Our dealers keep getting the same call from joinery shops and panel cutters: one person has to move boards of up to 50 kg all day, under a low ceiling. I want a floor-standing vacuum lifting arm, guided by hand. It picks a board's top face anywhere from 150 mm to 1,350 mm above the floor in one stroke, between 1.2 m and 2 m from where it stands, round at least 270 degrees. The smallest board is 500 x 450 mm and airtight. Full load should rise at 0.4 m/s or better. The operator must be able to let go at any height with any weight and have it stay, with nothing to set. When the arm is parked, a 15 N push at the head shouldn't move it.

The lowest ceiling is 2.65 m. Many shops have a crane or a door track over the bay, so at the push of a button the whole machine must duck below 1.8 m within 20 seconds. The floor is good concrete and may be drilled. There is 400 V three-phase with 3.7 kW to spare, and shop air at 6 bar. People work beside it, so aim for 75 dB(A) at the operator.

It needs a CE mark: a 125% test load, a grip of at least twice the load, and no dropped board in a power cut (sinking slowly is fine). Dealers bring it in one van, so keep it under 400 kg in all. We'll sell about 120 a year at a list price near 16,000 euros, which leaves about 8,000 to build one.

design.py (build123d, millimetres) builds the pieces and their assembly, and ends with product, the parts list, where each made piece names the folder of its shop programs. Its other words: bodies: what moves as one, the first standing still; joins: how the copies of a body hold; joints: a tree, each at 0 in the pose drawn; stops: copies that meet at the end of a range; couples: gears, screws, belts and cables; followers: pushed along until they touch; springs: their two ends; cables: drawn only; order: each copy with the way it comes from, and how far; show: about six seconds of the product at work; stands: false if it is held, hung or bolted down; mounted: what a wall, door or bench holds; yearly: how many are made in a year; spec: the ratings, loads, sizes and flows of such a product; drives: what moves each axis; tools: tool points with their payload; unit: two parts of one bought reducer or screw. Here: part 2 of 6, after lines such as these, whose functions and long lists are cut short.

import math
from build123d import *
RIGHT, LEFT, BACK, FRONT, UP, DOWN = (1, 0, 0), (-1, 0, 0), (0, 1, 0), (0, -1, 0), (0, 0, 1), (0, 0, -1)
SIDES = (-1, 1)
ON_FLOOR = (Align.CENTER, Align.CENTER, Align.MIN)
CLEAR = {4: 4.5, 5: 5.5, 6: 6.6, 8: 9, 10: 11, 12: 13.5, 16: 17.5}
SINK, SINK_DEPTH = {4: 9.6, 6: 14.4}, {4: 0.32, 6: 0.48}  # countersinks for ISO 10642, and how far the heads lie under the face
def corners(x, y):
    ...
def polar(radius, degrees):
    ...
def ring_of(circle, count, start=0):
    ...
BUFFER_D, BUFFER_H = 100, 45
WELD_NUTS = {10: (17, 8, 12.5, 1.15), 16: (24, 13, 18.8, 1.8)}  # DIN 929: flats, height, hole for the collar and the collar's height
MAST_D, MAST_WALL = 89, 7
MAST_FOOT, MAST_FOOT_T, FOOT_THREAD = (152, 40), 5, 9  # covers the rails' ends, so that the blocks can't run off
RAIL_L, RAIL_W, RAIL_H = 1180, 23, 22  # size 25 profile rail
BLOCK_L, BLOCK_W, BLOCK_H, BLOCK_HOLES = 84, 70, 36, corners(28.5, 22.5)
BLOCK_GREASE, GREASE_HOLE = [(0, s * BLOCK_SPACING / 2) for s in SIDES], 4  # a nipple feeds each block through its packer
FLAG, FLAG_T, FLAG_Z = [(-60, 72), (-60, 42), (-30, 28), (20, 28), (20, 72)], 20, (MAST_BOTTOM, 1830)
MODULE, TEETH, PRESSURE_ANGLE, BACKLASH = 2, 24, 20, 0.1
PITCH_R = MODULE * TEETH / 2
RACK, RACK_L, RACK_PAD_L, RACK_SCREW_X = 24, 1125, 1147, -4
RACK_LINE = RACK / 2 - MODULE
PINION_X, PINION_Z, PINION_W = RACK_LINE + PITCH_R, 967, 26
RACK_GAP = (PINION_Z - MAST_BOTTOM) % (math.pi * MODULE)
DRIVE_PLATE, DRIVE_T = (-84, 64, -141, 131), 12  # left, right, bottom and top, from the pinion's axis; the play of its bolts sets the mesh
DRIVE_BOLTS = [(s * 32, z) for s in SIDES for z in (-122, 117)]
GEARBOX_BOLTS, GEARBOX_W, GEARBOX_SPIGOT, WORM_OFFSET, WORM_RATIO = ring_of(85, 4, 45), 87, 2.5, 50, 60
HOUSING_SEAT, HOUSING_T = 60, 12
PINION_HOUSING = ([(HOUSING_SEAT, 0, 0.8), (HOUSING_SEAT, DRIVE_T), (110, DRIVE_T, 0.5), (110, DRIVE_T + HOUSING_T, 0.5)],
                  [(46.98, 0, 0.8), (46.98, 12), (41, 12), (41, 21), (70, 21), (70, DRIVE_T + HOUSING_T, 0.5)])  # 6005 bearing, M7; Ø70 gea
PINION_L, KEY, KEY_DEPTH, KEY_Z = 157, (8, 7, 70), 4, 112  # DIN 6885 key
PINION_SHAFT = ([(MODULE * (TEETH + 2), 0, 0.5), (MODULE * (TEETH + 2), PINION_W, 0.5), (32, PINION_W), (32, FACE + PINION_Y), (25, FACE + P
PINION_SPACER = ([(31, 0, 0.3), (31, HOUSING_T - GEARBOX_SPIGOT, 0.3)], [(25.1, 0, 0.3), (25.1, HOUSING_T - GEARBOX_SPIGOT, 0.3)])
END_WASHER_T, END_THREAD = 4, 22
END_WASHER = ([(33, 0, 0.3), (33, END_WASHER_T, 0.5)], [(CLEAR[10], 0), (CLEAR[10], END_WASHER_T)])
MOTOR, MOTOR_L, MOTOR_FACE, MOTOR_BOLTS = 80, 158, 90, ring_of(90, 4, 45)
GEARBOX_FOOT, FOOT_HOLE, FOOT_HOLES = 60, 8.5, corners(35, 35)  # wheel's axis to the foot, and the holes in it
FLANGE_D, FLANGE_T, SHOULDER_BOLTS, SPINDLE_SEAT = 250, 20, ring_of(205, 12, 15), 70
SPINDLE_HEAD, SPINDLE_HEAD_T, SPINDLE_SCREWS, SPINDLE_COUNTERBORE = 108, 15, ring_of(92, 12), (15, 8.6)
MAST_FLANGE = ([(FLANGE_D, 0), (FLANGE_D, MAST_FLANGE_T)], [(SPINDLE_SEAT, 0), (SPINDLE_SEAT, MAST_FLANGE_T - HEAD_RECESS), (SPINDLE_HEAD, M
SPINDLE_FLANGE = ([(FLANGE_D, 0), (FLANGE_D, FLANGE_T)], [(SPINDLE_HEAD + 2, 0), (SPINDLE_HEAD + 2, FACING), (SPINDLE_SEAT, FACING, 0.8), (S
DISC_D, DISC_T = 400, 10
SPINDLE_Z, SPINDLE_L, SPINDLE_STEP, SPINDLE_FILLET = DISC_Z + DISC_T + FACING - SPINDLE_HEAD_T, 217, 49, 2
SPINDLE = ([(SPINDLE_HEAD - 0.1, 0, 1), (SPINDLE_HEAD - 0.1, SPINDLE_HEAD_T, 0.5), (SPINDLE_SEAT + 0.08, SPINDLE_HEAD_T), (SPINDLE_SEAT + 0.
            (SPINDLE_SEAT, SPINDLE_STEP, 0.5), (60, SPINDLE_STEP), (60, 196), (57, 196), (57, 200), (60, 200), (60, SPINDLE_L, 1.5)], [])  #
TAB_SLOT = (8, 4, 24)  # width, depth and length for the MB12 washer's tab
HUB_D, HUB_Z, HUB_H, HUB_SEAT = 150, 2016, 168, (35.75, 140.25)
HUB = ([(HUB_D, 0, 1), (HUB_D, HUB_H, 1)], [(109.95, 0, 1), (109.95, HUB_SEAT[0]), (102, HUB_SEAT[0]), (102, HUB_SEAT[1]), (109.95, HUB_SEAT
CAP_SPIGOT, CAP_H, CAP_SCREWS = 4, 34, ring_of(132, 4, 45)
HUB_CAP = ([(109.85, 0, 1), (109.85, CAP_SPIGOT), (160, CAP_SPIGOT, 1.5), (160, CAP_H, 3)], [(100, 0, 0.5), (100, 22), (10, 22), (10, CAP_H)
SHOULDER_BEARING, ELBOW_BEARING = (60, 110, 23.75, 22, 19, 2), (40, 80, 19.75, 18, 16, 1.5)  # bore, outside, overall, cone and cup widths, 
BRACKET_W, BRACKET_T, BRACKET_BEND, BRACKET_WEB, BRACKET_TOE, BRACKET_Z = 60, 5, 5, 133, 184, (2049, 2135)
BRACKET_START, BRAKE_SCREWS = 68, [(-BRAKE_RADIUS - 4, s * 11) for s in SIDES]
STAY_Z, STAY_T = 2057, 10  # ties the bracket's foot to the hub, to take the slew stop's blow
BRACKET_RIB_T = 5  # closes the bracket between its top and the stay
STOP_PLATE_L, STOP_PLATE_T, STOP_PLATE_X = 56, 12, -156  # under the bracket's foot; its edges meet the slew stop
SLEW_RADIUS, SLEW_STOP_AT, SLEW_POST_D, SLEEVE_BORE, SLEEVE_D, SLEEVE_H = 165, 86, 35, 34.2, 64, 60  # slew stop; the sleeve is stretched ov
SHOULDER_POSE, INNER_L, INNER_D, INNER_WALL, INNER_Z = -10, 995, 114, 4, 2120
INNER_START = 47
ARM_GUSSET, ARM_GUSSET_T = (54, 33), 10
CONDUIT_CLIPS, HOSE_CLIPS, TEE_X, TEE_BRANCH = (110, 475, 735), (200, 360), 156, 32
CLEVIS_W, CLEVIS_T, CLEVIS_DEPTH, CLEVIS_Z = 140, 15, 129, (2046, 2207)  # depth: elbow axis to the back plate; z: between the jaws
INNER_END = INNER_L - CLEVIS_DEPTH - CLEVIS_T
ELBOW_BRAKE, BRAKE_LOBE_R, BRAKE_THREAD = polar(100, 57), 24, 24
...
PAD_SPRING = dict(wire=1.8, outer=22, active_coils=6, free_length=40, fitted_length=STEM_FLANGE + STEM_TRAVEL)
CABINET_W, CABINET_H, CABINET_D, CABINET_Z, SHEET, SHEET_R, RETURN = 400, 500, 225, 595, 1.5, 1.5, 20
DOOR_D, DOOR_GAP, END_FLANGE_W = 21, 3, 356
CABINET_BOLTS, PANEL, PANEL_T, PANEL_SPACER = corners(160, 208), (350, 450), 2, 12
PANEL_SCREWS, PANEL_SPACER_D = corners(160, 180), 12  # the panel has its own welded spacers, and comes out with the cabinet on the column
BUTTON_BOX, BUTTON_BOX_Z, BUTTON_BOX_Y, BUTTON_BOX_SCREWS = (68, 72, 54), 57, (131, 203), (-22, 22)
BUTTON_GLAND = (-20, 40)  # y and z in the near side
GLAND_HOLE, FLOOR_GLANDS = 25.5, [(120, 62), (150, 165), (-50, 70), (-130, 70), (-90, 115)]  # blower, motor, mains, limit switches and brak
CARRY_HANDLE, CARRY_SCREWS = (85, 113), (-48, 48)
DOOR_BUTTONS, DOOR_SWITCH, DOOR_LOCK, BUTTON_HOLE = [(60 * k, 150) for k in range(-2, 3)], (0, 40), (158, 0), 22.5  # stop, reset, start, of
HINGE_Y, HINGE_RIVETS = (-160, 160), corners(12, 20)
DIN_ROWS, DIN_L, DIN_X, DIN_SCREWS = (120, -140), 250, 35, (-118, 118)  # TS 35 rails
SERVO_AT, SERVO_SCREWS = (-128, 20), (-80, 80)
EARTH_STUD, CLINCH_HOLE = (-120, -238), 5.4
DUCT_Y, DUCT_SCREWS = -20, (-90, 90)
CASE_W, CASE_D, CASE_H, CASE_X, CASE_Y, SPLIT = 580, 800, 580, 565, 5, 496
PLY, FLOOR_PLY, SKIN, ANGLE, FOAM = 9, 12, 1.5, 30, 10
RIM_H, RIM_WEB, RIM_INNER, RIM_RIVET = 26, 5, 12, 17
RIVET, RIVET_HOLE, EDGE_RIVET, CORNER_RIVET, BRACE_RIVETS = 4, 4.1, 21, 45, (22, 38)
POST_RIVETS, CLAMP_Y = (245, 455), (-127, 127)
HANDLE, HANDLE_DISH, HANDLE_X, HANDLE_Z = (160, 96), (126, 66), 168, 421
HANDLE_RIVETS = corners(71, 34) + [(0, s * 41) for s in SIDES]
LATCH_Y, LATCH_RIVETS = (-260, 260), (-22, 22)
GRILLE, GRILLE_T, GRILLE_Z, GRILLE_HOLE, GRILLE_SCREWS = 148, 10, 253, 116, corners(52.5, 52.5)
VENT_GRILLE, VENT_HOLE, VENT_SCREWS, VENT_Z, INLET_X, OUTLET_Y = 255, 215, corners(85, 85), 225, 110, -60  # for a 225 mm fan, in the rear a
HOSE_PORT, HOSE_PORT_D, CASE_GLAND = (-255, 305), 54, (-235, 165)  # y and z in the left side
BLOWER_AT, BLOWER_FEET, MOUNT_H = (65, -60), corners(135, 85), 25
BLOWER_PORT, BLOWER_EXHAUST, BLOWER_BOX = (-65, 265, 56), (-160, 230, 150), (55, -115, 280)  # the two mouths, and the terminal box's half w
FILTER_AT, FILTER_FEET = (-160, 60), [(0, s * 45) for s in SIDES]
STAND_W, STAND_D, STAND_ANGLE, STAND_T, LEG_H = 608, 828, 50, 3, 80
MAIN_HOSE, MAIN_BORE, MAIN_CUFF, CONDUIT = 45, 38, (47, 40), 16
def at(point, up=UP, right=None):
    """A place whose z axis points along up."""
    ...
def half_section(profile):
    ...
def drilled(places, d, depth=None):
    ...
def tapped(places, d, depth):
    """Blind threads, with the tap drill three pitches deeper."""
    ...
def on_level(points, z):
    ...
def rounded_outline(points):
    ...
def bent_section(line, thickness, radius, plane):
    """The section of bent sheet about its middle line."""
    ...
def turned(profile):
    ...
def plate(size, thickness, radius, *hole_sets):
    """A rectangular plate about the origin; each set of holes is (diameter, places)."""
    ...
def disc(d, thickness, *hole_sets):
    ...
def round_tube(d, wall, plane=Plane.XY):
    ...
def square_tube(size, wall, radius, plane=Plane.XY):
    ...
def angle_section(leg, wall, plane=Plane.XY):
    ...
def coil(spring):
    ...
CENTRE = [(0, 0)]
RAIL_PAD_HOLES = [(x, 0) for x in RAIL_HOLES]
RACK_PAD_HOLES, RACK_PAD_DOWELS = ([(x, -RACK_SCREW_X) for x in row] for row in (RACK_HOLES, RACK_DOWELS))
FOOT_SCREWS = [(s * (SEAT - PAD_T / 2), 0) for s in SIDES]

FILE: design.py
def make_mast_foot():
    with BuildPart() as piece:
        with BuildSketch():
            RectangleRounded(*MAST_FOOT, 5)
        extrude(amount=MAST_FOOT_T)
        with Locations(*on_level(FOOT_SCREWS, MAST_FOOT_T)):
            CounterSinkHole(CLEAR[4] / 2, SINK[4] / 2, counter_sink_angle=90)
    return piece.part


def make_limit_flag():
    with BuildPart() as piece:
        with BuildSketch():
            Polygon(*FLAG, align=None)
            Circle(MAST_D / 2, mode=Mode.SUBTRACT)
        extrude(amount=FLAG_T)
    return piece.part


def make_mast_flange():
    with BuildPart() as piece:
        revolve(half_section(MAST_FLANGE), Axis.Z)
        drilled(SHOULDER_BOLTS, 16)
    return piece.part


RACK_GAPS = [RACK_GAP + k * math.pi * MODULE for k in range(1, int(RACK_L / math.pi / MODULE) - 1)]
RACK_COUNTERBORE = (11, 7)


def make_rack():
    """Along x, with its teeth toward -y and its screw heads in the top face."""
    slope, half = math.tan(math.radians(PRESSURE_ANGLE)), math.pi * MODULE / 4 + BACKLASH / 2
    with BuildPart() as piece:
        with BuildSketch():
            teeth = [(x + s * (half - depth * slope), depth - RACK_LINE) for x in RACK_GAPS for s, depth in ((-1, -MODULE), (-1, 1.25 * MODULE), (1, 1.25 * MODULE), (1, -MODULE))]
            Polygon((0, -RACK / 2), *teeth, (RACK_L, -RACK / 2), (RACK_L, RACK / 2), (0, RACK / 2), align=None)
        extrude(amount=RACK)
        with Locations(*on_level(RACK_PAD_HOLES, RACK)):
            CounterBoreHole(CLEAR[6] / 2, RACK_COUNTERBORE[0] / 2, RACK_COUNTERBORE[1])
        drilled(RACK_PAD_DOWELS, 6)
    return piece.part


def tooth_gap():
    """One involute gap, centred on +x."""
    angle = math.radians(PRESSURE_ANGLE)
    base, root, tip = PITCH_R * math.cos(angle), PITCH_R - 1.25 * MODULE, PITCH_R + 1.25 * MODULE
    roll = lambda r: math.tan(math.acos(base / r)) - math.acos(base / r)
    half = lambda r: math.degrees((math.pi * MODULE / 4 + BACKLASH / 2) / PITCH_R - roll(PITCH_R) + roll(r))
    radii = [base + (tip - base) * (k / 6) ** 1.5 for k in range(7)]
    with BuildSketch() as gap:
        with BuildLine():
            for s in SIDES:
                Spline(*[polar(r, s * half(r)) for r in radii])
                Line(polar(root, s * half(base)), polar(base, s * half(base)))
            Line(*[polar(tip, s * half(tip)) for s in SIDES])
            ThreePointArc(polar(root, -half(base)), (root, 0), polar(root, half(base)))
        make_face()
    return gap.sketch


def make_pinion_shaft():
    gap = tooth_gap()
    with BuildPart() as piece:
        revolve(half_section(PINION_SHAFT), Axis.Z)
        with BuildSketch():
            with PolarLocations(0, TEETH, 180 / TEETH):
                add(gap)
        extrude(amount=PINION_W, mode=Mode.SUBTRACT)
        with BuildSketch(Plane((12.5 - KEY_DEPTH, 0, KEY_Z), x_dir=UP, z_dir=RIGHT)):
            SlotOverall(KEY[2], KEY[0])
        extrude(amount=KEY[1], mode=Mode.SUBTRACT)
        tapped([(0, 0, PINION_L)], 10, END_THREAD)
    return piece.part


def make_drive_plate():
    left, right, bottom, top = DRIVE_PLATE
    with BuildPart() as piece:
        with BuildSketch():
            with Locations(((left + right) / 2, (bottom + top) / 2)):
                RectangleRounded(right - left, top - bottom, 6)
        extrude(amount=DRIVE_T)
        drilled(CENTRE, HOUSING_SEAT)
        drilled(GEARBOX_BOLTS, CLEAR[8])
        drilled(DRIVE_BOLTS, CLEAR[10])
    return piece.part


def make_pinion_housing():
    with BuildPart() as piece:
        revolve(half_section(PINION_HOUSING), Axis.Z)
        drilled(GEARBOX_BOLTS, CLEAR[8])
    return piece.part


def make_pinion_spacer():
    return turned(PINION_SPACER)


def make_end_washer():
    return turned(END_WASHER)


# ---------------------------------------------------------------- shoulder and inner arm

SLEW_STOP = [polar(SLEW_RADIUS, SLEW_STOP_AT)]


def make_shoulder_disc():
    return disc(DISC_D, DISC_T, (SPINDLE_HEAD + 1, CENTRE), (CLEAR[16], SHOULDER_BOLTS), (SLEW_POST_D + 0.2, SLEW_STOP))


def make_slew_post():
    return disc(SLEW_POST_D, DISC_T + SLEEVE_H)


def make_spindle_flange():
    with BuildPart() as piece:
        revolve(half_section(SPINDLE_FLANGE), Axis.Z)
        drilled(SHOULDER_BOLTS, CLEAR[16])
        with Locations(*on_level(SPINDLE_SCREWS, FLANGE_T)):
            CounterBoreHole(CLEAR[8] / 2, SPINDLE_COUNTERBORE[0] / 2, SPINDLE_COUNTERBORE[1])
    return piece.part


def make_spindle():
    width, depth, length = TAB_SLOT
    with BuildPart() as piece:
        revolve(half_section(SPINDLE), Axis.Z)
        fillet(piece.edges().filter_by(GeomType.CIRCLE).filter_by_position(Axis.Z, SPINDLE_STEP - 0.1, SPINDLE_STEP + 0.1).sort_by(SortBy.RADIUS)[0], SPINDLE_FILLET)
        drilled(SPINDLE_SCREWS, 8)
        with BuildSketch(Plane((SHOULDER_BEARING[0] / 2 - depth, 0, SPINDLE_L), x_dir=UP, z_dir=RIGHT)):
            SlotOverall(2 * length, width)
        extrude(amount=depth, mode=Mode.SUBTRACT)
    return piece.part


def make_hub():
    with BuildPart() as piece:
        revolve(half_section(HUB), Axis.Z)
        tapped(on_level(CAP_SCREWS, HUB_H), 6, 14)
    return piece.part


def make_hub_cap():
    with BuildPart() as piece:
        revolve(half_section(HUB_CAP), Axis.Z)
        with Locations(*on_level(CAP_SCREWS, CAP_H)):
            CounterSinkHole(CLEAR[6] / 2, SINK[6] / 2, counter_sink_angle=90)
    return piece.part


INNER_CLIP_HOLES = [at((x, -INNER_D / 2, 0), FRONT, UP) for x in CONDUIT_CLIPS]
INNER_HOSE_HOLES = [at((x, INNER_D / 2, 0), BACK, UP) for x in HOSE_CLIPS]
STOP_PAD_HOLES = [at((STOP_PAD_X + x, s * OUTER_D / 2, 0), (0, s, 0)) for s in SIDES for x in STOP_PAD_SCREWS]


def make_inner_arm():
    with BuildPart() as piece:
        extrude(round_tube(INNER_D, INNER_WALL, Plane.YZ.offset(INNER_START)), INNER_END - INNER_START)
        drilled(CENTRE, HUB_D)
        drilled(INNER_CLIP_HOLES + INNER_HOSE_HOLES, 4, INNER_WALL + 1)
    return piece.part


def make_arm_gusset():
    length, height = ARM_GUSSET
    with BuildPart() as piece:
        with BuildSketch():
            Polygon((0, -height), (4, -height), (length, -4), (length, 0), (6, 0), (0, -6), align=None)
        extrude(amount=ARM_GUSSET_T)
    return piece.part


BRACKET_LINE = [(-BRACKET_START, BRACKET_Z[1] - BRACKET_Z[0]), (-BRACKET_WEB, BRACKET_Z[1] - BRACKET_Z[0]), (-BRACKET_WEB, 0), (-BRACKET_TOE, 0)]


def make_brake_bracket():
    with BuildPart() as piece:
        extrude(bent_section(BRACKET_LINE, BRACKET_T, BRACKET_BEND, Plane.XZ), BRACKET_W / 2, both=True)
        drilled(CENTRE, HUB_D)
        drilled(BRAKE_SCREWS, CLEAR[5])
    return piece.part


def make_bracket_stay():
    with BuildPart() as piece:
        with BuildSketch():
            with Locations((-BRACKET_START, 0)):
                Rectangle(BRACKET_WEB - BRACKET_T / 2 - BRACKET_START, BRACKET_W, align=(Align.MAX, Align.CENTER))
            Circle(HUB_D / 2, mode=Mode.SUBTRACT)
        extrude(amount=STAY_T)
    return piece.part


def make_bracket_rib():
    """x runs from the hub to the bracket's web, and y up from the stay; one corner clears the bend."""
    length, height, corner = BRACKET_WEB - BRACKET_T / 2 - HUB_D / 2, BRACKET_Z[1] - BRACKET_T / 2 - STAY_Z - STAY_T, BRACKET_BEND + 1
    with BuildPart() as piece:
        with BuildSketch():
            Polygon((0, 0), (length, 0), (length, height - corner), (length - corner, height), (0, height), align=None)
        extrude(amount=BRACKET_RIB_T)
    return piece.part


STOP_PLATE_HOLES = [(x - STOP_PLATE_X, y) for x, y in BRAKE_SCREWS]


def make_stop_plate():
    return plate((STOP_PLATE_L, BRACKET_W), STOP_PLATE_T, 3, (CLEAR[5], STOP_PLATE_HOLES))


CLEVIS_VENT = [(0, INNER_Z - sum(CLEVIS_Z) / 2 + 30)]


def make_clevis_back():
    with BuildPart() as piece:
        Box(CLEVIS_W, CLEVIS_Z[1] - CLEVIS_Z[0], CLEVIS_T, align=ON_FLOOR)
        drilled(CLEVIS_VENT, VENT)
    return piece.part


def make_clevis_jaw():
    """Its top face is the outside of the clevis."""
    with BuildPart() as piece:
        with BuildSketch():
            Rectangle(CLEVIS_DEPTH + CLEVIS_T, CLEVIS_W, align=(Align.MAX, Align.CENTER))
            Circle(CLEVIS_W / 2)
        extrude(amount=CLEVIS_T)
        with Locations((0, 0, CLEVIS_T)):
            CounterSinkHole(JAW_BORE / 2, JAW_BORE / 2 + JAW_CHAMFER, counter_sink_angle=90)
        drilled(PIN_SCREWS, 4)
    return piece.part


def make_brake_lug():
    with BuildPart() as piece:
        with BuildSketch():
            SlotCenterPoint((ELBOW_BRAKE[0] / 2, ELBOW_BRAKE[1] / 2), ELBOW_BRAKE, 2 * BRAKE_LOBE_R)
            Circle(CLEVIS_W / 2, mode=Mode.SUBTRACT)
        extrude(amount=CLEVIS_T)
        drilled([ELBOW_BRAKE], BRAKE_THREAD)
    return piece.part


# ---------------------------------------------------------------- elbow and outer arm

NIPPLE_THREAD = 10


def make_elbow_pin():
    with BuildPart() as piece:
        revolve(half_section(ELBOW_PIN), Axis.Z)
        drilled(CENTRE, *GREASE_WAY)
        drilled(CENTRE, 10, NIPPLE_THREAD)
        drilled([at((PIN_D / 2, 0, GREASE_OUT[1]), RIGHT)], GREASE_OUT[0], PIN_D / 2)
        with Locations(*on_level(PIN_SCREWS, PIN_L)):
            CounterSinkHole(CLEAR[4] / 2, SINK[4] / 2, counter_sink_angle=90)
    return piece.part


NUT_LOCK = at((0, 38, NUT_LOCK_Z), BACK)


def make_elbow_nut():
    with BuildPart() as piece:
        revolve(half_section(ELBOW_NUT), Axis.Z)
        drilled(SPANNER_HOLES, 6, 8)
        drilled([NUT_LOCK], 6, 24)
    return piece.part


def make_elbow_spacer():
    return turned(ELBOW_SPACER)


def make_barrel():
    return turned(BARREL)


def make_elbow_disc():
    return disc(ELBOW_DISC_D, DISC_T, (BARREL_D + 0.2, CENTRE))


def make_outer_arm():
    with BuildPart() as piece:
        extrude(round_tube(OUTER_D, OUTER_WALL, Plane.YZ.offset(OUTER_START)), OUTER_END - OUTER_START)
        drilled(CENTRE, BARREL_D)
        drilled(STOP_PAD_HOLES, 4, OUTER_WALL + 1)
    return piece.part


def make_arm_end_cap():
    return disc(OUTER_D - 2, END_CAP_T, (4, [(0, -36)]))


def cheek(outline, bore):
    with BuildPart() as piece:
        extrude(rounded_outline(outline), CHEEK_T, UP)
        drilled(CENTRE, bore)
    return piece.part


def make_near_cheek():
    return cheek(NEAR_CHEEK, CHEEK_BORES[0])


def make_far_cheek():
    return cheek(FAR_CHEEK, CHEEK_BORES[1])


def make_guard_hoop():
    with BuildPart() as piece:
        with BuildLine():
            Line((HOOP_START, -HOOP_R), (HOOP_BOW, -HOOP_R))
            ThreePointArc((HOOP_BOW, -HOOP_R), (HOOP_BOW + HOOP_R, 0), (HOOP_BOW, HOOP_R))
            Line((HOOP_BOW, HOOP_R), (HOOP_END, HOOP_R))
        with BuildSketch(Plane((HOOP_START, -HOOP_R, 0), z_dir=RIGHT)):
            Circle(HOOP_D / 2)
        sweep()
    return piece.part


ANCHOR_PLATE_HOLES = [(x, y + TUBE_Y - ANCHOR_PLATE_Y) for x, y in ANCHOR_BOLTS]


def make_anchor_plate():
    return plate(ANCHOR_PLATE, ANCHOR_PLATE_T, 4, (CLEAR[8], ANCHOR_PLATE_HOLES))


def make_stop_pad():
    """About the arm's axis, which runs along x; its face looks along +z."""
    with BuildPart() as piece:
        with Locations((0, 0, STOP_PAD_EDGE)):
            Box(*STOP_PAD, STOP_PAD_FACE - STOP_PAD_EDGE, align=ON_FLOOR)
        drilled([at((0, 0, 0), RIGHT)], OUTER_D)
        with Locations(*[(x, 0, STOP_PAD_FACE) for x in STOP_PAD_SCREWS]):
            CounterSinkHole(CLEAR[4] / 2, SINK[4] / 2, counter_sink_angle=90)
    return piece.part


def make_axle():
    with BuildPart() as piece:
        revolve(half_section(AXLE), Axis.Z)
        tapped([(0, 0, 0), (0, 0, AXLE_L)], 10, END_THREAD)
    return piece.part


def make_axle_washer():
    return turned(AXLE_WASHER)


def make_pulley():
    with BuildPart() as piece:
        revolve(half_section(PULLEY), Axis.Z)
        with Locations((0, 0, PULLEY_W / 2)):
            Torus(GROOVE_ROOT + GROOVE_R, GROOVE_R, mode=Mode.SUBTRACT)
    return piece.part


def make_pulley_spacer():
    return turned(PULLEY_SPACER)


ANCHOR_STEP = (ANCHOR_PLATE_X - ANCHOR_X, ANCHOR_PLATE[0] + 1)  # middle and length of the step that takes the plate
ANCHOR_TAPS = [at((ANCHOR_FLAT, y, ANCHOR_STEP[0] + x), RIGHT) for x, y in ANCHOR_BOLTS]
TEST_PORT = at((-ANCHOR_D / 2, 0, TEST_PORT_Z), LEFT)


def make_tube_anchor():
    with BuildPart() as piece:
        revolve(half_section(TUBE_ANCHOR), Axis.Z)
        with Locations((ANCHOR_FLAT, 0, ANCHOR_STEP[0])):
            Box(ANCHOR_D, ANCHOR_D, ANCHOR_STEP[1], align=(Align.MIN, Align.CENTER, Align.CENTER), mode=Mode.SUBTRACT)
        tapped(ANCHOR_TAPS, 8, 18)
        tapped(on_level(SPIGOT_BOLTS, ANCHOR_L), 5, 15)
        drilled([TEST_PORT], TEST_THREAD, ANCHOR_D / 2)
    return piece.part


def make_tube_spigot():
    with BuildPart() as piece:
        revolve(half_section(TUBE_SPIGOT), Axis.Z)
        drilled(VALVE_PORTS, VALVE_PORT_D)
        drilled(SPIGOT_BOLTS, CLEAR[5])
        drilled(CENTRE, 6)
    return piece.part


def make_feed_tail():
    return turned(FEED_TAIL)


def make_check_disc():
    return turned(CHECK_DISC)


def make_check_spring():
    return coil(CHECK_SPRING)


# ---------------------------------------------------------------- control head and swivel


def make_valve_cup():
    with BuildPart() as piece:
        revolve(half_section(VALVE_CUP), Axis.Z)
        drilled([(HOVER_X, 0)], HOVER_THREAD, CUP_FLOOR)
    return piece.part


def radial(d, degrees, z):
    """A place on a round about the z axis, looking out of it."""
    return at((*polar(d / 2, degrees), z), (*polar(1, degrees), 0), UP)


AIR_PORTS = [radial(SLEEVE_FIT, 30 + 120 * k, SLEEVE_Z + SLEEVE_LAND[1] - depth - GRIP_Z) for k, depth in enumerate(AIR_PORT_STEPS)]
ROD_PORT, PAD_VENT_PORT, SIGNAL_PORT = (radial(RELEASE_SEAT + 1, degrees, RELEASE_Z + rise - GRIP_Z) for degrees, rise in ((180, 0), (180, PAD_VENT[1]), (0, LOCK_SIGNAL[1])))
PORT_DEPTH = SIGNAL_PORT.position.X  # to the grip's axis
PIN_SLOT_Z, PIN_SLOT_L = SLEEVE_Z + SLEEVE_PIN_Z - GRIP_Z, 2 * SLEEVE_TRAVEL + SLEEVE_PIN[0]
SLEEVE_PIN_HOLE = at((CONTROL_SLEEVE[0][0][0] / 2, 0, SLEEVE_PIN_Z), RIGHT)


def make_grip():
    with BuildPart() as piece:
        revolve(half_section(GRIP), Axis.Z)
        drilled(AIR_PORTS, AIR_PORT, 7)
        with BuildSketch(Plane((0, 0, PIN_SLOT_Z), x_dir=UP, z_dir=RIGHT)):
            SlotOverall(PIN_SLOT_L, PIN_SLOT_W)
        extrude(amount=SLEEVE_FIT, both=True, mode=Mode.SUBTRACT)
        drilled([ROD_PORT], ROD_BORE)
        drilled([PAD_VENT_PORT], PAD_VENT[0], PORT_DEPTH)
        drilled([SIGNAL_PORT], LOCK_SIGNAL[0], PORT_DEPTH)
    return piece.part


def make_control_sleeve():
    with BuildPart() as piece:
        revolve(half_section(CONTROL_SLEEVE), Axis.Z)
        drilled([SLEEVE_PIN_HOLE], SLEEVE_PIN_BORE)
    return piece.part


def make_sleeve_spring():
    return coil(SLEEVE_SPRING)


VALVE_HOLES = [(d, [radial(VALVE_D, 360 * k / count, z) for k in range(count)]) for d, count, z in VALVE_WINDOWS]
BYPASS_PORT = radial(VALVE_D, 180, BYPASS_Z)

HOOK_HOLES = [radial(VALVE_COLLAR[0], degrees, VALVE_COLLAR[1] / 2) for degrees in (0, 180)]  # for a hook spanner


def make_valve_body():
    with BuildPart() as piece:
        revolve(half_section(VALVE_BODY), Axis.Z)
        for d, places in (*VALVE_HOLES, (BYPASS_THREAD, [BYPASS_PORT])):
            drilled(places, d, VALVE_D / 2)
    return piece.part


def make_poppet():
    """Screws down onto its stem's shoulder, which sets the gap over the sleeve's pin."""
    with BuildPart() as piece:
        revolve(half_section(POPPET), Axis.Z)
        tapped([(0, 0, 0)], 6, POPPET_THREAD)
    return piece.part


def make_poppet_spring():
    return coil(POPPET_SPRING)


def make_valve_tail():
    with BuildPart() as piece:
        revolve(half_section(VALVE_TAIL), Axis.Z)
        drilled(HOOK_HOLES, *HOOK_HOLE)
    return piece.part


LOCK_PORT, VENT_PORT = (at((0, -reach, x - RELEASE_X), FRONT, UP) for reach, x in ((LOCK_FLAT, LOCK_X), (RELEASE_D / 2, RELEASE_VENT[1])))


def make_release_body():
    with BuildPart() as piece:
        revolve(half_section(RELEASE_BODY), Axis.Z)
        with Locations(*[at((s * RELEASE_FLAT, 0, -RELEASE_X), (s, 0, 0), UP) for s in SIDES]):
            Box(RELEASE_FLAT_L, 40, 10, align=ON_FLOOR, mode=Mode.SUBTRACT)
        with Locations(LOCK_PORT):
            Box(LOCK_FLAT_L, 40, 10, align=ON_FLOOR, mode=Mode.SUBTRACT)
        drilled([at((0, 0, -RELEASE_X), RIGHT)], RELEASE_SEAT)
        drilled([LOCK_PORT], LOCK_THREAD[0], LOCK_FLAT)
        drilled([VENT_PORT], RELEASE_VENT[0], RELEASE_D / 2)
    return piece.part


def make_release_button():
    with BuildPart() as piece:
        revolve(half_section(RELEASE_BUTTON), Axis.Z)
        tapped([(0, 0, BUTTON_L)], ROD_THREAD[0], ROD_THREAD[1] + 2)
    return piece.part


def make_release_cap():
    with BuildPart() as piece:
        revolve(half_section(RELEASE_CAP), Axis.Z)
        with Locations((0, 0, RELEASE_CAP_H)):
            CounterSinkHole(CLEAR[4] / 2, SINK[4] / 2, counter_sink_angle=90)
    return piece.part


def make_release_rod():
    with BuildPart() as piece:
        revolve(half_section(RELEASE_ROD), Axis.Z)
        tapped([(0, 0, RELEASE_END)], 4, RELEASE_CAP_THREAD)
    return piece.part


def make_release_seal():
    return disc(BUTTON_D, GASKET_T, (BUTTON_SPIGOT, CENTRE))


def make_lock_cylinder():
    return turned(LOCK_CYLINDER)


def make_lock_piston():
    return turned(LOCK_PISTON)


def make_lock_seal():
    return disc(LOCK_SEAL[0], LOCK_SEAL[2], (LOCK_SEAL[1], CENTRE))


def make_lock_spring():
    return coil(LOCK_SPRING)


def make_swivel_housing():
    with BuildPart() as piece:
        revolve(half_section(SWIVEL_HOUSING), Axis.Z)
        drilled(SWIVEL_BOLTS, CLEAR[6])
    return piece.part


def make_swivel_ring():
    return turned(SWIVEL_RING)


def make_swivel_spacer():
    return turned(SWIVEL_SPACER)


# ---------------------------------------------------------------- suction frame and pads


def make_tool_flange():
    return disc(TOOL_FLANGE_D, TOOL_FLANGE_T, (BEAM_PORT, CENTRE), (6, SWIVEL_BOLTS))


def make_tool_post():
    with BuildPart() as piece:
        extrude(round_tube(POST_D, POST_WALL), POST_L)
    return piece.part


BEAM_PORTS = [at((0, 0, BEAM / 2))] + [at((x * BRANCH_X, y * BEAM / 2, 0), (0, y, 0)) for x, y in corners(1, 1)]
GAUGE_PORT = at((GAUGE_X, 0, BEAM / 2))


def make_beam():
    with BuildPart() as piece:
        extrude(square_tube(BEAM, BEAM_WALL, BEAM_R, Plane.YZ), BEAM_L / 2, both=True)
        drilled(BEAM_PORTS, BEAM_PORT, BEAM_WALL)
        drilled([GAUGE_PORT], 6, BEAM_WALL)
    return piece.part


def branch_ports(*tails):
    return [at((y - BEAM / 2, 0, BEAM / 2)) for y in tails]


def branch(ports):
    with BuildPart() as piece:
        extrude(square_tube(BEAM, BEAM_WALL, BEAM_R, Plane.YZ), BRANCH_L)
        drilled(ports, TAIL_HOLE, BEAM_WALL)
    return piece.part


def make_single_branch():
    return branch(branch_ports(END_TAIL_Y))


def make_double_branch():
    return branch(branch_ports(END_TAIL_Y, MIDDLE_TAIL_Y))


def make_tube_plug():
    return plate((BEAM - 1, BEAM - 1), PLUG_T, BEAM_R)


def make_pad_rail():
    return plate(PAD_RAIL, PAD_RAIL_T, 5, (20.5, [(k * CUP_PITCH, 0) for k in (-1, 0, 1)]))


def make_hose_tail():
    return turned(HOSE_TAIL)


def make_gauge_boss():
    return turned(GAUGE_BOSS)


def make_pad_guide():
    return turned(PAD_GUIDE)


def make_pad_plunger():
    flats, depth = PLUNGER_SOCKET
    with BuildPart() as piece:
        revolve(half_section(PAD_PLUNGER), Axis.Z)
        extrude(hexagon(flats, PLUNGER_L), -depth, mode=Mode.SUBTRACT)
    return piece.part


def make_pad_spring():
    return coil(PAD_SPRING)


def make_pad_back():
    return turned(PAD_BACK)


def make_pad_lip():
    lean = math.tan(math.radians(PAD_RIB_DRAFT))
    bottom = min(z for _, z in PAD_RIB)
    with BuildPart() as rib:
        with BuildSketch(Plane.XZ):
            Polygon(*PAD_RIB, align=None)
        extrude(amount=PAD_RIB_W, both=True)
        for s in SIDES:
            split(bisect_by=Plane((0, s * PAD_RIB_W / 2, bottom), z_dir=(0, s, -lean)), keep=Keep.BOTTOM)
    with BuildPart() as piece:
        revolve(half_section(PAD_LIP), Axis.Z)
        with PolarLocations(0, PAD_RIBS):
            add(rib.part)
    return piece.part


# ---------------------------------------------------------------- cabinet

MID = SHEET / 2
SHELL_H, BEND_ZONE = CABINET_H - 2 * SHEET, SHEET + SHEET_R
SHELL_LINE = [(s * x, z) for s in SIDES for x, z in [(CABINET_W / 2 - RETURN, CABINET_D - MID), (CABINET_W / 2 - MID, CABINET_D - MID), (CABINET_W / 2 - MID, MID)][::-s]]
END_LINE = [(0, MID), (CABINET_D - MID, MID), (CABINET_D - MID, RETURN)]
SHELL_SIDE_HOLES = [(CLEAR[4], [(y + dy, BUTTON_BOX_Z) for y in BUTTON_BOX_Y for dy in BUTTON_BOX_SCREWS]), (GLAND_HOLE, [BUTTON_GLAND])]
ROOF_HOLES, FLOOR_HOLES = (CLEAR[5], [(CARRY_HANDLE[0], CARRY_HANDLE[1] + z) for z in CARRY_SCREWS]), (GLAND_HOLE, FLOOR_GLANDS)
SEAM = CABINET_D + DOOR_GAP / 2
SHELL_RIVETS, DOOR_RIVETS = ([(y + dy, SEAM + dz) for y in HINGE_Y for dz, dy in HINGE_RIVETS if dz * s > 0] for s in SIDES)
DOOR_FACE = CABINET_D + DOOR_GAP + DOOR_D
DOOR_HOLES = (BUTTON_HOLE, [*DOOR_BUTTONS, DOOR_SWITCH, DOOR_LOCK])
DIN_HOLES = [(DIN_X + x, y) for y in DIN_ROWS for x in DIN_SCREWS]
SERVO_HOLES = [(SERVO_AT[0], SERVO_AT[1] + y) for y in SERVO_SCREWS]
DUCT_HOLES = [(DIN_X + x, DUCT_Y) for x in DUCT_SCREWS]


def make_cabinet_shell():
    with BuildPart() as piece:
        extrude(bent_section(SHELL_LINE, SHEET, SHEET_R, Plane.XZ), SHELL_H / 2, both=True)
        drilled(CABINET_BOLTS, CLEAR[8], SHEET)
        for d, places in SHELL_SIDE_HOLES:
            drilled([at((CABINET_W / 2, y, z), RIGHT) for y, z in places], d, SHEET)
        drilled([at((-CABINET_W / 2, y, z), LEFT) for y, z in SHELL_RIVETS], RIVET_HOLE, SHEET)
    return piece.part


def cabinet_end(d, places):
    """Lies on z = 0 and runs along y from the back to the door, where its flange stands up."""
    with BuildPart() as piece:
        Box(CABINET_W, CABINET_D - BEND_ZONE, SHEET, align=(Align.CENTER, Align.MIN, Align.MIN))
        extrude(bent_section(END_LINE, SHEET, SHEET_R, Plane.YZ), END_FLANGE_W / 2, both=True)
        drilled(places, d)
    return piece.part


def make_cabinet_roof():
    return cabinet_end(*ROOF_HOLES)


def make_cabinet_floor():
    return cabinet_end(FLOOR_HOLES[0], [(-x, z) for x, z in FLOOR_HOLES[1]])


def door_line(across):
    edge = across / 2 - MID
    return [(-edge, DOOR_D), (-edge, MID), (edge, MID), (edge, DOOR_D)]


def make_cabinet_door():
    """Its face lies on z = 0 and its four flanges stand up."""
    with BuildPart() as piece:
        for plane, across, along in ((Plane.XZ, CABINET_W, CABINET_H), (Plane.YZ, CABINET_H, CABINET_W)):
            extrude(bent_section(door_line(across), SHEET, SHEET_R, plane), along / 2 - BEND_ZONE, both=True)
        drilled([(-x, y) for x, y in DOOR_HOLES[1]], DOOR_HOLES[0])
        drilled([at((CABINET_W / 2, y, DOOR_FACE - z), RIGHT) for y, z in DOOR_RIVETS], RIVET_HOLE, SHEET)
    return piece.part


def make_mounting_panel():
    return plate(PANEL, PANEL_T, 5, (CLEAR[6], PANEL_SCREWS), (CLINCH_HOLE, DIN_HOLES + SERVO_HOLES + DUCT_HOLES))


# ---------------------------------------------------------------- flight case and stand

WALL = SKIN + PLY
INSIDE_W, INSIDE_D = CASE_W - 2 * WALL, CASE_D - 2 * WALL
BODY_SPAN, LID_SPAN = (SKIN, SPLIT - RIM_WEB), (SPLIT + RIM_WEB, CASE_H - SKIN)


def edge_rivets(length):
    """Along an edge of the case, from its middle: the two ball corners and the clamps between them."""
    return [-length / 2 + CORNER_RIVET, *(CLAMP_Y if length == CASE_D else (0,)), length / 2 - CORNER_RIVET]


def rim_rivets(length):
    """Along a rim, from its middle: the two braces and, on the long sides, the latches."""
    return [s * (length / 2 - inset) for s in SIDES for inset in BRACE_RIVETS] + [y + dy for y in LATCH_Y for dy in LATCH_RIVETS if length == CASE_D]


def fitting_rivets(length, lid):
    """(across, z) of the rivets in one wall that pass through a fitting, an extrusion and the panel."""
    edge, inward = (CASE_H, -1) if lid else (0, 1)
    return ([(u, edge + inward * EDGE_RIVET) for u in edge_rivets(length)] + [(s * (length / 2 - EDGE_RIVET), edge + inward * CORNER_RIVET) for s in SIDES]
            + [(u, SPLIT - inward * RIM_RIVET) for u in rim_rivets(length)])


def plain_rivets(length):
    """(across, z) of the rivets in one wall that pass through an upright angle or a handle, and the panel."""
    handles = [(s * HANDLE_X + u, HANDLE_Z + z) for s in SIDES for u, z in HANDLE_RIVETS if length == CASE_W]
    return [(s * (length / 2 - EDGE_RIVET), z) for s in SIDES for z in POST_RIVETS] + handles


DECK_RIVETS = [(x, s * (CASE_D / 2 - EDGE_RIVET)) for s in SIDES for x in edge_rivets(CASE_W)] + [(s * (CASE_W / 2 - EDGE_RIVET), y) for s in SIDES for y in edge_rivets(CASE_D)]
CASE_FEET = [(x, y) for x, y in DECK_RIVETS if x == 0 or y in CLAMP_Y]
MOUNT_HOLES = [(BLOWER_AT[0] + x, BLOWER_AT[1] + y) for x, y in BLOWER_FEET]
FLOOR_BOLTS = MOUNT_HOLES + [(FILTER_AT[0] + x, FILTER_AT[1] + y) for x, y in FILTER_FEET]
GRILLE_HOLES = [(GRILLE_HOLE, [(0, GRILLE_Z)]), (CLEAR[4], [(u, GRILLE_Z + z) for u, z in GRILLE_SCREWS])]
INLET_HOLES, OUTLET_HOLES = ([(VENT_HOLE, [(-along, VENT_Z)]), (CLEAR[5], [(u - along, VENT_Z + z) for u, z in VENT_SCREWS])] for along in (INLET_X, OUTLET_Y))
EXHAUST_PORT = (BLOWER_AT[1] + BLOWER_EXHAUST[1], SKIN + FLOOR_PLY + MOUNT_H + BLOWER_EXHAUST[2])
SERVICE_HOLES = [(HOSE_PORT_D, [(-y, z) for y, z in (HOSE_PORT, EXHAUST_PORT)]), (GLAND_HOLE, [(-CASE_GLAND[0], CASE_GLAND[1])])]


def case_wall(length, lid, hole_sets=(), handles=False):
    """A wall as seen from outside: x across from its middle, y up from the case's underside."""
    bottom, top = LID_SPAN if lid else BODY_SPAN
    with BuildPart() as piece:
        with BuildSketch():
            with Locations((0, (bottom + top) / 2)):
                Rectangle(CASE_W - 2 * SKIN if length == CASE_W else INSIDE_D, top - bottom)
            if handles:
                with Locations(*[(s * HANDLE_X, HANDLE_Z) for s in SIDES]):
                    RectangleRounded(HANDLE_DISH[0] + 1, HANDLE_DISH[1] + 1, 12, mode=Mode.SUBTRACT)
        extrude(amount=PLY)
        drilled(fitting_rivets(length, lid) + ([] if lid else plain_rivets(length)), RIVET_HOLE)
        for d, places in hole_sets:
            drilled(places, d)
    return piece.part


def make_end_panel():
    return case_wall(CASE_W, False, GRILLE_HOLES, handles=True)


def make_fan_panel():
    return case_wall(CASE_W, False, INLET_HOLES, handles=True)


def make_vent_panel():
    return case_wall(CASE_D, False, GRILLE_HOLES)


def make_hose_panel():
    return case_wall(CASE_D, False, SERVICE_HOLES + OUTLET_HOLES)


def make_lid_end():
    return case_wall(CASE_W, True)


def make_lid_side():
    return case_wall(CASE_D, True)


def deck(thickness, bolts=()):
    with BuildPart() as piece:
        Box(INSIDE_W, INSIDE_D, thickness, align=ON_FLOOR)
        drilled(DECK_RIVETS, RIVET_HOLE)
        if bolts:
            drilled(bolts, CLEAR[8])
    return piece.part


def make_case_floor():
    return deck(FLOOR_PLY, FLOOR_BOLTS)


def make_lid_top():
    return deck(PLY)


def angle_holes(heights):
    return [place for z in heights for place in (at((EDGE_RIVET, 0, z), FRONT), at((0, EDGE_RIVET, z), LEFT))]


# From, to and rivet heights of each case angle
SHORT_ANGLE, LONG_ANGLE = ((ANGLE - length / 2, length / 2 - ANGLE, edge_rivets(length)) for length in (CASE_W, CASE_D))
UPRIGHT_ANGLE = (ANGLE, SPLIT - RIM_H, [CORNER_RIVET, *POST_RIVETS])
LID_ANGLE = (SPLIT + RIM_H, CASE_H - ANGLE, [CASE_H - CORNER_RIVET])


def case_angle(start, end, heights):
    with BuildPart() as piece:
        extrude(angle_section(ANGLE, SKIN, Plane.XY.offset(start)), end - start)
        drilled(angle_holes(heights), RIVET_HOLE, SKIN)
    return piece.part


def make_short_angle():
    return case_angle(*SHORT_ANGLE)


def make_long_angle():
    return case_angle(*LONG_ANGLE)


def make_upright_angle():
    return case_angle(*UPRIGHT_ANGLE)


def make_lid_angle():
    return case_angle(*LID_ANGLE)


def rim_outline(lid):
    """x runs in from the case's outside, y away from the split; the body's tongue enters the lid's groove."""
    joint = [(4.2, 0), (4.2, 3.2), (7.8, 3.2), (7.8, 0)] if lid else [(4.5, 0), (4.5, -3), (7.5, -3), (7.5, 0)]
    return [(0, 0), *joint, (WALL + SKIN, 0), (WALL + SKIN, RIM_INNER), (WALL, RIM_INNER), (WALL, RIM_WEB), (SKIN, RIM_WEB), (SKIN, RIM_H), (0, RIM_H)]


def rim_holes(length):
    return [at((0, RIM_RIVET, z), LEFT) for z in rim_rivets(length)]


def mitre(length):
    """Cuts both ends of a section that lies along z at 45 degrees, longest at x = 0."""
    for s in SIDES:
        split(bisect_by=Plane((0, 0, s * length / 2), z_dir=(1, 0, s)), keep=Keep.BOTTOM)


def rim(length, lid):
    with BuildPart() as piece:
        with BuildSketch():
            Polygon(*rim_outline(lid), align=None)
        extrude(amount=length / 2, both=True)
        mitre(length)
        drilled(rim_holes(length), RIVET_HOLE, SKIN)
    return piece.part


def make_short_tongue_rim():
    return rim(CASE_W, lid=False)


def make_long_tongue_rim():
    return rim(CASE_D, lid=False)


def make_short_groove_rim():
    return rim(CASE_W, lid=True)


def make_long_groove_rim():
    return rim(CASE_D, lid=True)


def lining(width, bottom, top, openings):
    with BuildPart() as piece:
        with BuildSketch():
            with Locations((0, (bottom + top) / 2)):
                RectangleRounded(width, top - bottom, 5)
            for place, size in openings:
                with Locations(place):
                    RectangleRounded(size, size, 10, mode=Mode.SUBTRACT)
        extrude(amount=FOAM)
    return piece.part


def make_end_lining():
    return lining(INSIDE_W - 50, 35, 365, [((0, GRILLE_Z), 130)])


def make_fan_lining():
    return lining(INSIDE_W - 50, 35, 365, [((-INLET_X, VENT_Z), VENT_HOLE + 20)])


def make_vent_lining():
    return lining(INSIDE_D - 50, 35, 445, [((0, GRILLE_Z), 130)])


def make_hose_lining():
    return lining(INSIDE_D - 50, 35, 445, [(place, d + 20) for d, places in SERVICE_HOLES + OUTLET_HOLES[:1] for place in places])


def make_lid_lining():
    return lining(INSIDE_W - 50, 25 - INSIDE_D / 2, INSIDE_D / 2 - 25, [])


def stand_rail(length):
    with BuildPart() as piece:
        extrude(angle_section(STAND_ANGLE, STAND_T), length / 2, both=True)
        mitre(length)
    return piece.part


def make_stand_end():
    return stand_rail(STAND_W)


def make_stand_side():
    return stand_rail(STAND_D)


def make_stand_leg():
    with BuildPart() as piece:
        extrude(angle_section(STAND_ANGLE, STAND_T), LEG_H)
    return piece.part


# ---------------------------------------------------------------- standard fasteners, bearings and seals

HEX = {8: (13, 5.3, 6.8), 10: (16, 6.4, 8.4), 12: (18, 7.5, 10.8), 16: (24, 10, 14.8)}  # across flats, head, nut
SOCKET = {4: (7, 3), 5: (8.5, 4), 6: (10, 5), 8: (13, 6), 10: (16, 8), 12: (18, 10), 16: (24, 14)}  # head, key
WASHER = {8: (8.4, 16, 1.6), 10: (10.5, 20, 2), 16: (17, 30, 3)}


def block(x, y, z, mode=Mode.ADD):
    """A box between three pairs of coordinates."""
    with Locations((sum(x) / 2, sum(y) / 2, sum(z) / 2)):
        Box(x[1] - x[0], y[1] - y[0], z[1] - z[0], mode=mode)


def peg(d, start, end, where=(0, 0, 0), way=UP, mode=Mode.ADD):
    """A cylinder from start to end along a way."""
    with Locations(at(Vector(where) + Vector(way) * start, way)):
        Cylinder(d / 2, end - start, align=ON_FLOOR, mode=mode)


def hexagon(flats, z=0):
    with BuildSketch(Plane.XY.offset(z)) as outline:
        RegularPolygon(flats / 2, 6, major_radius=False)
    return outline.sketch


def socket_screw(head, key, d, length):
    with BuildPart() as piece:
        revolve(half_section(([(d, -length, 0.6), *head], [])), Axis.Z)
        extrude(hexagon(key, head[-1][1]), -0.45 * d, mode=Mode.SUBTRACT)
    return piece.part


def make_cap_screw(d, length):
    head, key = SOCKET[d]
    return socket_screw([(d, 0), (head, 0), (head, d, d / 10)], key, d, length)


def make_button_screw(d, length):
    return socket_screw([(d, 0), (1.9 * d, 0), (1.9 * d, 0.1 * d), (1.5 * d, 0.35 * d), (0.8 * d, 0.55 * d)], 0.6 * d, d, length)


def make_countersunk_screw(d, length):
    return socket_screw([(d, -0.62 * d), (2.24 * d, 0)], SOCKET[d][1] - 1, d, length)


def make_set_screw(d, length):
    return socket_screw([(d, 0)], d / 2, d, length)


def make_shoulder_screw(length):
    d, head, height, threaded = SHOULDER_SCREW
    return socket_screw([(6, -length), (d - 0.03, -length), (d - 0.03, 0), (head, 0), (head, height, 0.5)], 4, 6, length + threaded)


def make_hex_bolt(d, length):
    flats, head, _ = HEX[d]
    with BuildPart() as piece:
        extrude(hexagon(flats), head)
        revolve(half_section(([(d, -length, 0.6), (d, 0)], [])), Axis.Z)
    return piece.part


def hex_nut(d, flats, height):
    with BuildPart() as piece:
        extrude(hexagon(flats), height)
        drilled(CENTRE, d)
    return piece.part


def make_nut(d):
    return hex_nut(d, HEX[d][0], HEX[d][2])


def make_weld_nut(d):
    flats, height, hole, collar = WELD_NUTS[d]
    with BuildPart() as piece:
        extrude(hexagon(flats), height)
        peg(hole - 0.1, -collar, 0)
        drilled(CENTRE, d)
    return piece.part


def make_nylon_nut():
    with BuildPart() as piece:
        extrude(hexagon(HEX[8][0]), HEX[8][2])
        peg(12, 0, 9.2)
        drilled(CENTRE, 8)
    return piece.part


def make_clinch_nut():
    return turned(([(CLINCH_HOLE, -0.9), (CLINCH_HOLE, 0), (7.9, 0), (7.9, 2)], [(4, -0.9), (4, 2)]))


def ring(bore, outside, height):
    return turned(([(outside, 0), (outside, height)], [(bore, 0), (bore, height)]))


def make_washer(d):
    return ring(*WASHER[d])


def make_dowel(d, length):
    return turned(([(d, 0, 0.6), (d, length, 0.6)], []))


def make_rivet(grip):
    return turned(([(3, -grip - 2.4), (6, -grip - 1.3), (7, -grip), (RIVET, -grip), (RIVET, 0), (7, 0), (6, 1.3), (3, 2.4)], []))


def make_key():
    with BuildPart() as piece:
        with BuildSketch():
            SlotOverall(KEY[2], KEY[0])
        extrude(amount=KEY[1])
    return piece.part


def make_floor_anchor():
    return turned(([(16, 0), (16, 48, 1.5)], []))


def ball_bearing(bore, outside, width):
    """Inner ring, and outer ring with its balls and seals."""
    land = bore + 0.32 * (outside - bore)
    return ring(bore, land, width), ring(land + 0.2, outside, width)


def taper_bearing(bore, outside, overall, cone, cup, corner):
    """The cone with its rollers, its back face on z = 0, and the cup."""
    race = lambda z: outside - 6 - 0.5 * (z - overall + cup)
    return (turned(([(bore + 16, 0), (bore + 16, 3), (race(3) - 0.1, 3), (race(cone) - 0.1, cone)], [(bore, 0, corner), (bore, cone, 1)])),
            turned(([(outside, overall - cup, 0.5), (outside, overall, 1)], [(race(overall - cup), overall - cup), (race(overall), overall)])))


def make_lip_seal(shaft, outside, width):
    return turned(([(outside, 0, 0.5), (outside, width)], [(shaft + 3, 0), (shaft, width / 2), (shaft + 3, width)]))


def make_lock_nut(d, outside, height, face):
    with BuildPart() as piece:
        revolve(half_section(([(face, 0), (outside, height / 4), (outside, height, 0.5)], [(d, 0), (d, height)])), Axis.Z)
        with PolarLocations(outside / 2, 4):
            Box(outside / 12, outside / 10, 2 * height, mode=Mode.SUBTRACT)
    return piece.part


def make_tab_washer():
    with BuildPart() as piece:
        with BuildSketch():
            Circle(37)
            with PolarLocations(38, 13):
                Rectangle(9, 7)
            Circle(30.1, mode=Mode.SUBTRACT)
            with Locations((29, 0)):
                Rectangle(4, TAB_SLOT[0] - 0.5)
        extrude(amount=1.5)
    return piece.part


def make_o_ring(bore, cord):
    with BuildPart() as piece:
        Torus((bore + cord) / 2, cord / 2)
    return piece.part


def fitting(d, thread, flats, head, top, bore=0):
    """A fitting that screws into a face at z = 0, with a hexagon and a turned top."""
    with BuildPart() as piece:
        peg(d, -thread, 0)
        extrude(hexagon(flats), head)
        revolve(half_section((top, [])), Axis.Z)
        if bore:
            drilled(CENTRE, bore)
    return piece.part


def make_grease_nipple():
    return fitting(10, 6, 11, 4, [(7, 4), (4.8, 8), (6.5, 10), (6.5, 12, 1)])


def make_gland():
    return fitting(25, 16, 30, 6, [(29, 6), (29, 26, 4)], CONDUIT + 1)


def make_test_plug():
    """Shuts the anchor's port for a test gauge, on the blower's side of the check valve."""
    return fitting(TEST_THREAD, 14, 24, 5, [(23, 5), (23, 20, 2)])


def make_hover_valve():
    """Its nose reaches through the cup's floor, with a port in its side and a push-in mouth in its end."""
    with BuildPart() as piece:
        add(fitting(HOVER_THREAD, 10, 15, 6, [(13, 6), (13, 11), (8, 11), (8, 15, 1)]))
        peg(10, -HOVER_NOSE, 0)
        drilled([at((0, 0, -CUP_FLOOR - 4), BACK)], 3.5)
    return piece.part


def make_hover_elbow():
    reach, height = BYPASS_MOUTH
    with BuildPart() as piece:
        add(fitting(BYPASS_THREAD, 6, 13, 5, [(12, 5), (12, height + 7, 1)]))
        peg(10, 0, reach, (0, 0, height), BACK)
    return piece.part


def make_breather():
    with BuildPart() as piece:
        add(fitting(*BREATHER_THREAD, 22, 4, [(18, 4), (18, 5, 0.5)]))
        drilled(ring_of(12, 4), 3)
    return piece.part


# ---------------------------------------------------------------- bought units of the column and arms


def make_buffer():
    with BuildPart() as piece:
        revolve(half_section(([(10, -16, 0.6), (10, 0), (BUFFER_D, 0), (BUFFER_D, BUFFER_H, 2)], [])), Axis.Z)
    return piece.part


def rail_section(gap):
    half = RAIL_W / 2 + gap
    side = [(half, 0), (half, 6), (half - 3, 9), (half - 3, 13), (half, 16), (half, RAIL_H - 2), (half - 2, RAIL_H + gap)]
    with BuildSketch(Plane.YZ) as section:
        Polygon(*side, *[(-y, z) for y, z in side[::-1]], align=None)
    return section.sketch


def make_rail():
    with BuildPart() as piece:
        extrude(rail_section(0), RAIL_L)
        with Locations(*on_level(RAIL_PAD_HOLES, RAIL_H)):
            CounterBoreHole(3.5, 5.5, 9)
    return piece.part


def make_guide_block():
    with BuildPart() as piece:
        block((-BLOCK_L / 2, BLOCK_L / 2), (-23.5, 23.5), (5.5, BLOCK_H - 1))
        block((-29, 29), (-BLOCK_W / 2, BLOCK_W / 2), (BLOCK_H - 14, BLOCK_H))
        extrude(rail_section(0.03), BLOCK_L, both=True, mode=Mode.SUBTRACT)
        drilled([(x, y) for y, x in BLOCK_HOLES], 8)
        drilled([(0, 0, BLOCK_H)], GREASE_HOLE, 6)
    return piece.part


def make_limit_sensor():
    return turned(([(12, 0, 0.5), (12, 48), (10, 48), (10, 56, 1)], []))


WORM_AT = (0, WORM_OFFSET, 0)


def make_gearbox_housing():
    """The wheel's axis is z and the worm lies along x."""
    half = GEARBOX_W / 2
    with BuildPart() as piece:
        with BuildSketch(Plane.XY.offset(-half)):
            with Locations((0, 12)):
                RectangleRounded(120, 144, 6)
        extrude(amount=GEARBOX_W)
        with BuildSketch(Plane.XY.offset(half)):
            with Locations((0, 12)):
                RectangleRounded(106, 130, 4)
            Circle(51, mode=Mode.SUBTRACT)
            with PolarLocations(60, 4, 45):
                Rectangle(30, 7, mode=Mode.SUBTRACT)
            with Locations((0, 57), (0, 67)):
                Rectangle(72, 4, mode=Mode.SUBTRACT)
        extrude(amount=-14, mode=Mode.SUBTRACT)
        drilled([at((x, -GEARBOX_FOOT, z), FRONT) for x, z in FOOT_HOLES], FOOT_HOLE, 8)
        peg(70, -half - GEARBOX_SPIGOT, half + GEARBOX_SPIGOT)
        peg(62, 60, MOTOR_FACE - 16, WORM_AT, RIGHT)
        with BuildSketch(Plane.YZ.offset(MOTOR_FACE)):
            with Locations((WORM_OFFSET, 0)):
                RectangleRounded(MOTOR, MOTOR, 5)
        extrude(amount=-16)
        peg(80, -14, 14, mode=Mode.SUBTRACT)
        drilled(CENTRE, 40.1)
        peg(58, half - 3, half + GEARBOX_SPIGOT, mode=Mode.SUBTRACT)
        peg(24.1, -50, 45, WORM_AT, RIGHT, Mode.SUBTRACT)
        peg(30.1, 44.9, MOTOR_FACE, WORM_AT, RIGHT, Mode.SUBTRACT)
        peg(70, MOTOR_FACE - 4, MOTOR_FACE, WORM_AT, RIGHT, Mode.SUBTRACT)
        drilled([(x, y, s * half) for s in SIDES for x, y in GEARBOX_BOLTS], 8, 14)
        drilled([at((MOTOR_FACE, WORM_OFFSET + y, z), RIGHT) for y, z in MOTOR_BOLTS], 6, 16)
    return piece.part


def make_gearbox_seal():
    return make_lip_seal(39, 58, 5)

def make_gearbox_wheel():
    half = GEARBOX_W / 2 + GEARBOX_SPIGOT
    with BuildPart() as piece:
        revolve(half_section(([(40, -half), (40, -13.9), (75, -13.9), (75, 13.9), (40, 13.9), (40, half)], [(25, -half, 0.5), (25, half, 0.5)])), Axis.Z)
        block((0, 15.8), (-KEY[0] / 2, KEY[0] / 2), (-half, half), Mode.SUBTRACT)
    return piece.part


def make_gearbox_worm():
    with BuildPart() as piece:
        revolve(half_section(([(24, -49.9), (24, 45), (30, 45), (30, MOTOR_FACE - 5)], [(0, MOTOR_FACE - 35), (19, MOTOR_FACE - 35), (19, MOTOR_FACE - 5, 0.5)])), Axis.Z)
        block((0, 12.3), (-3, 3), (MOTOR_FACE - 35, MOTOR_FACE), Mode.SUBTRACT)
    return piece.part
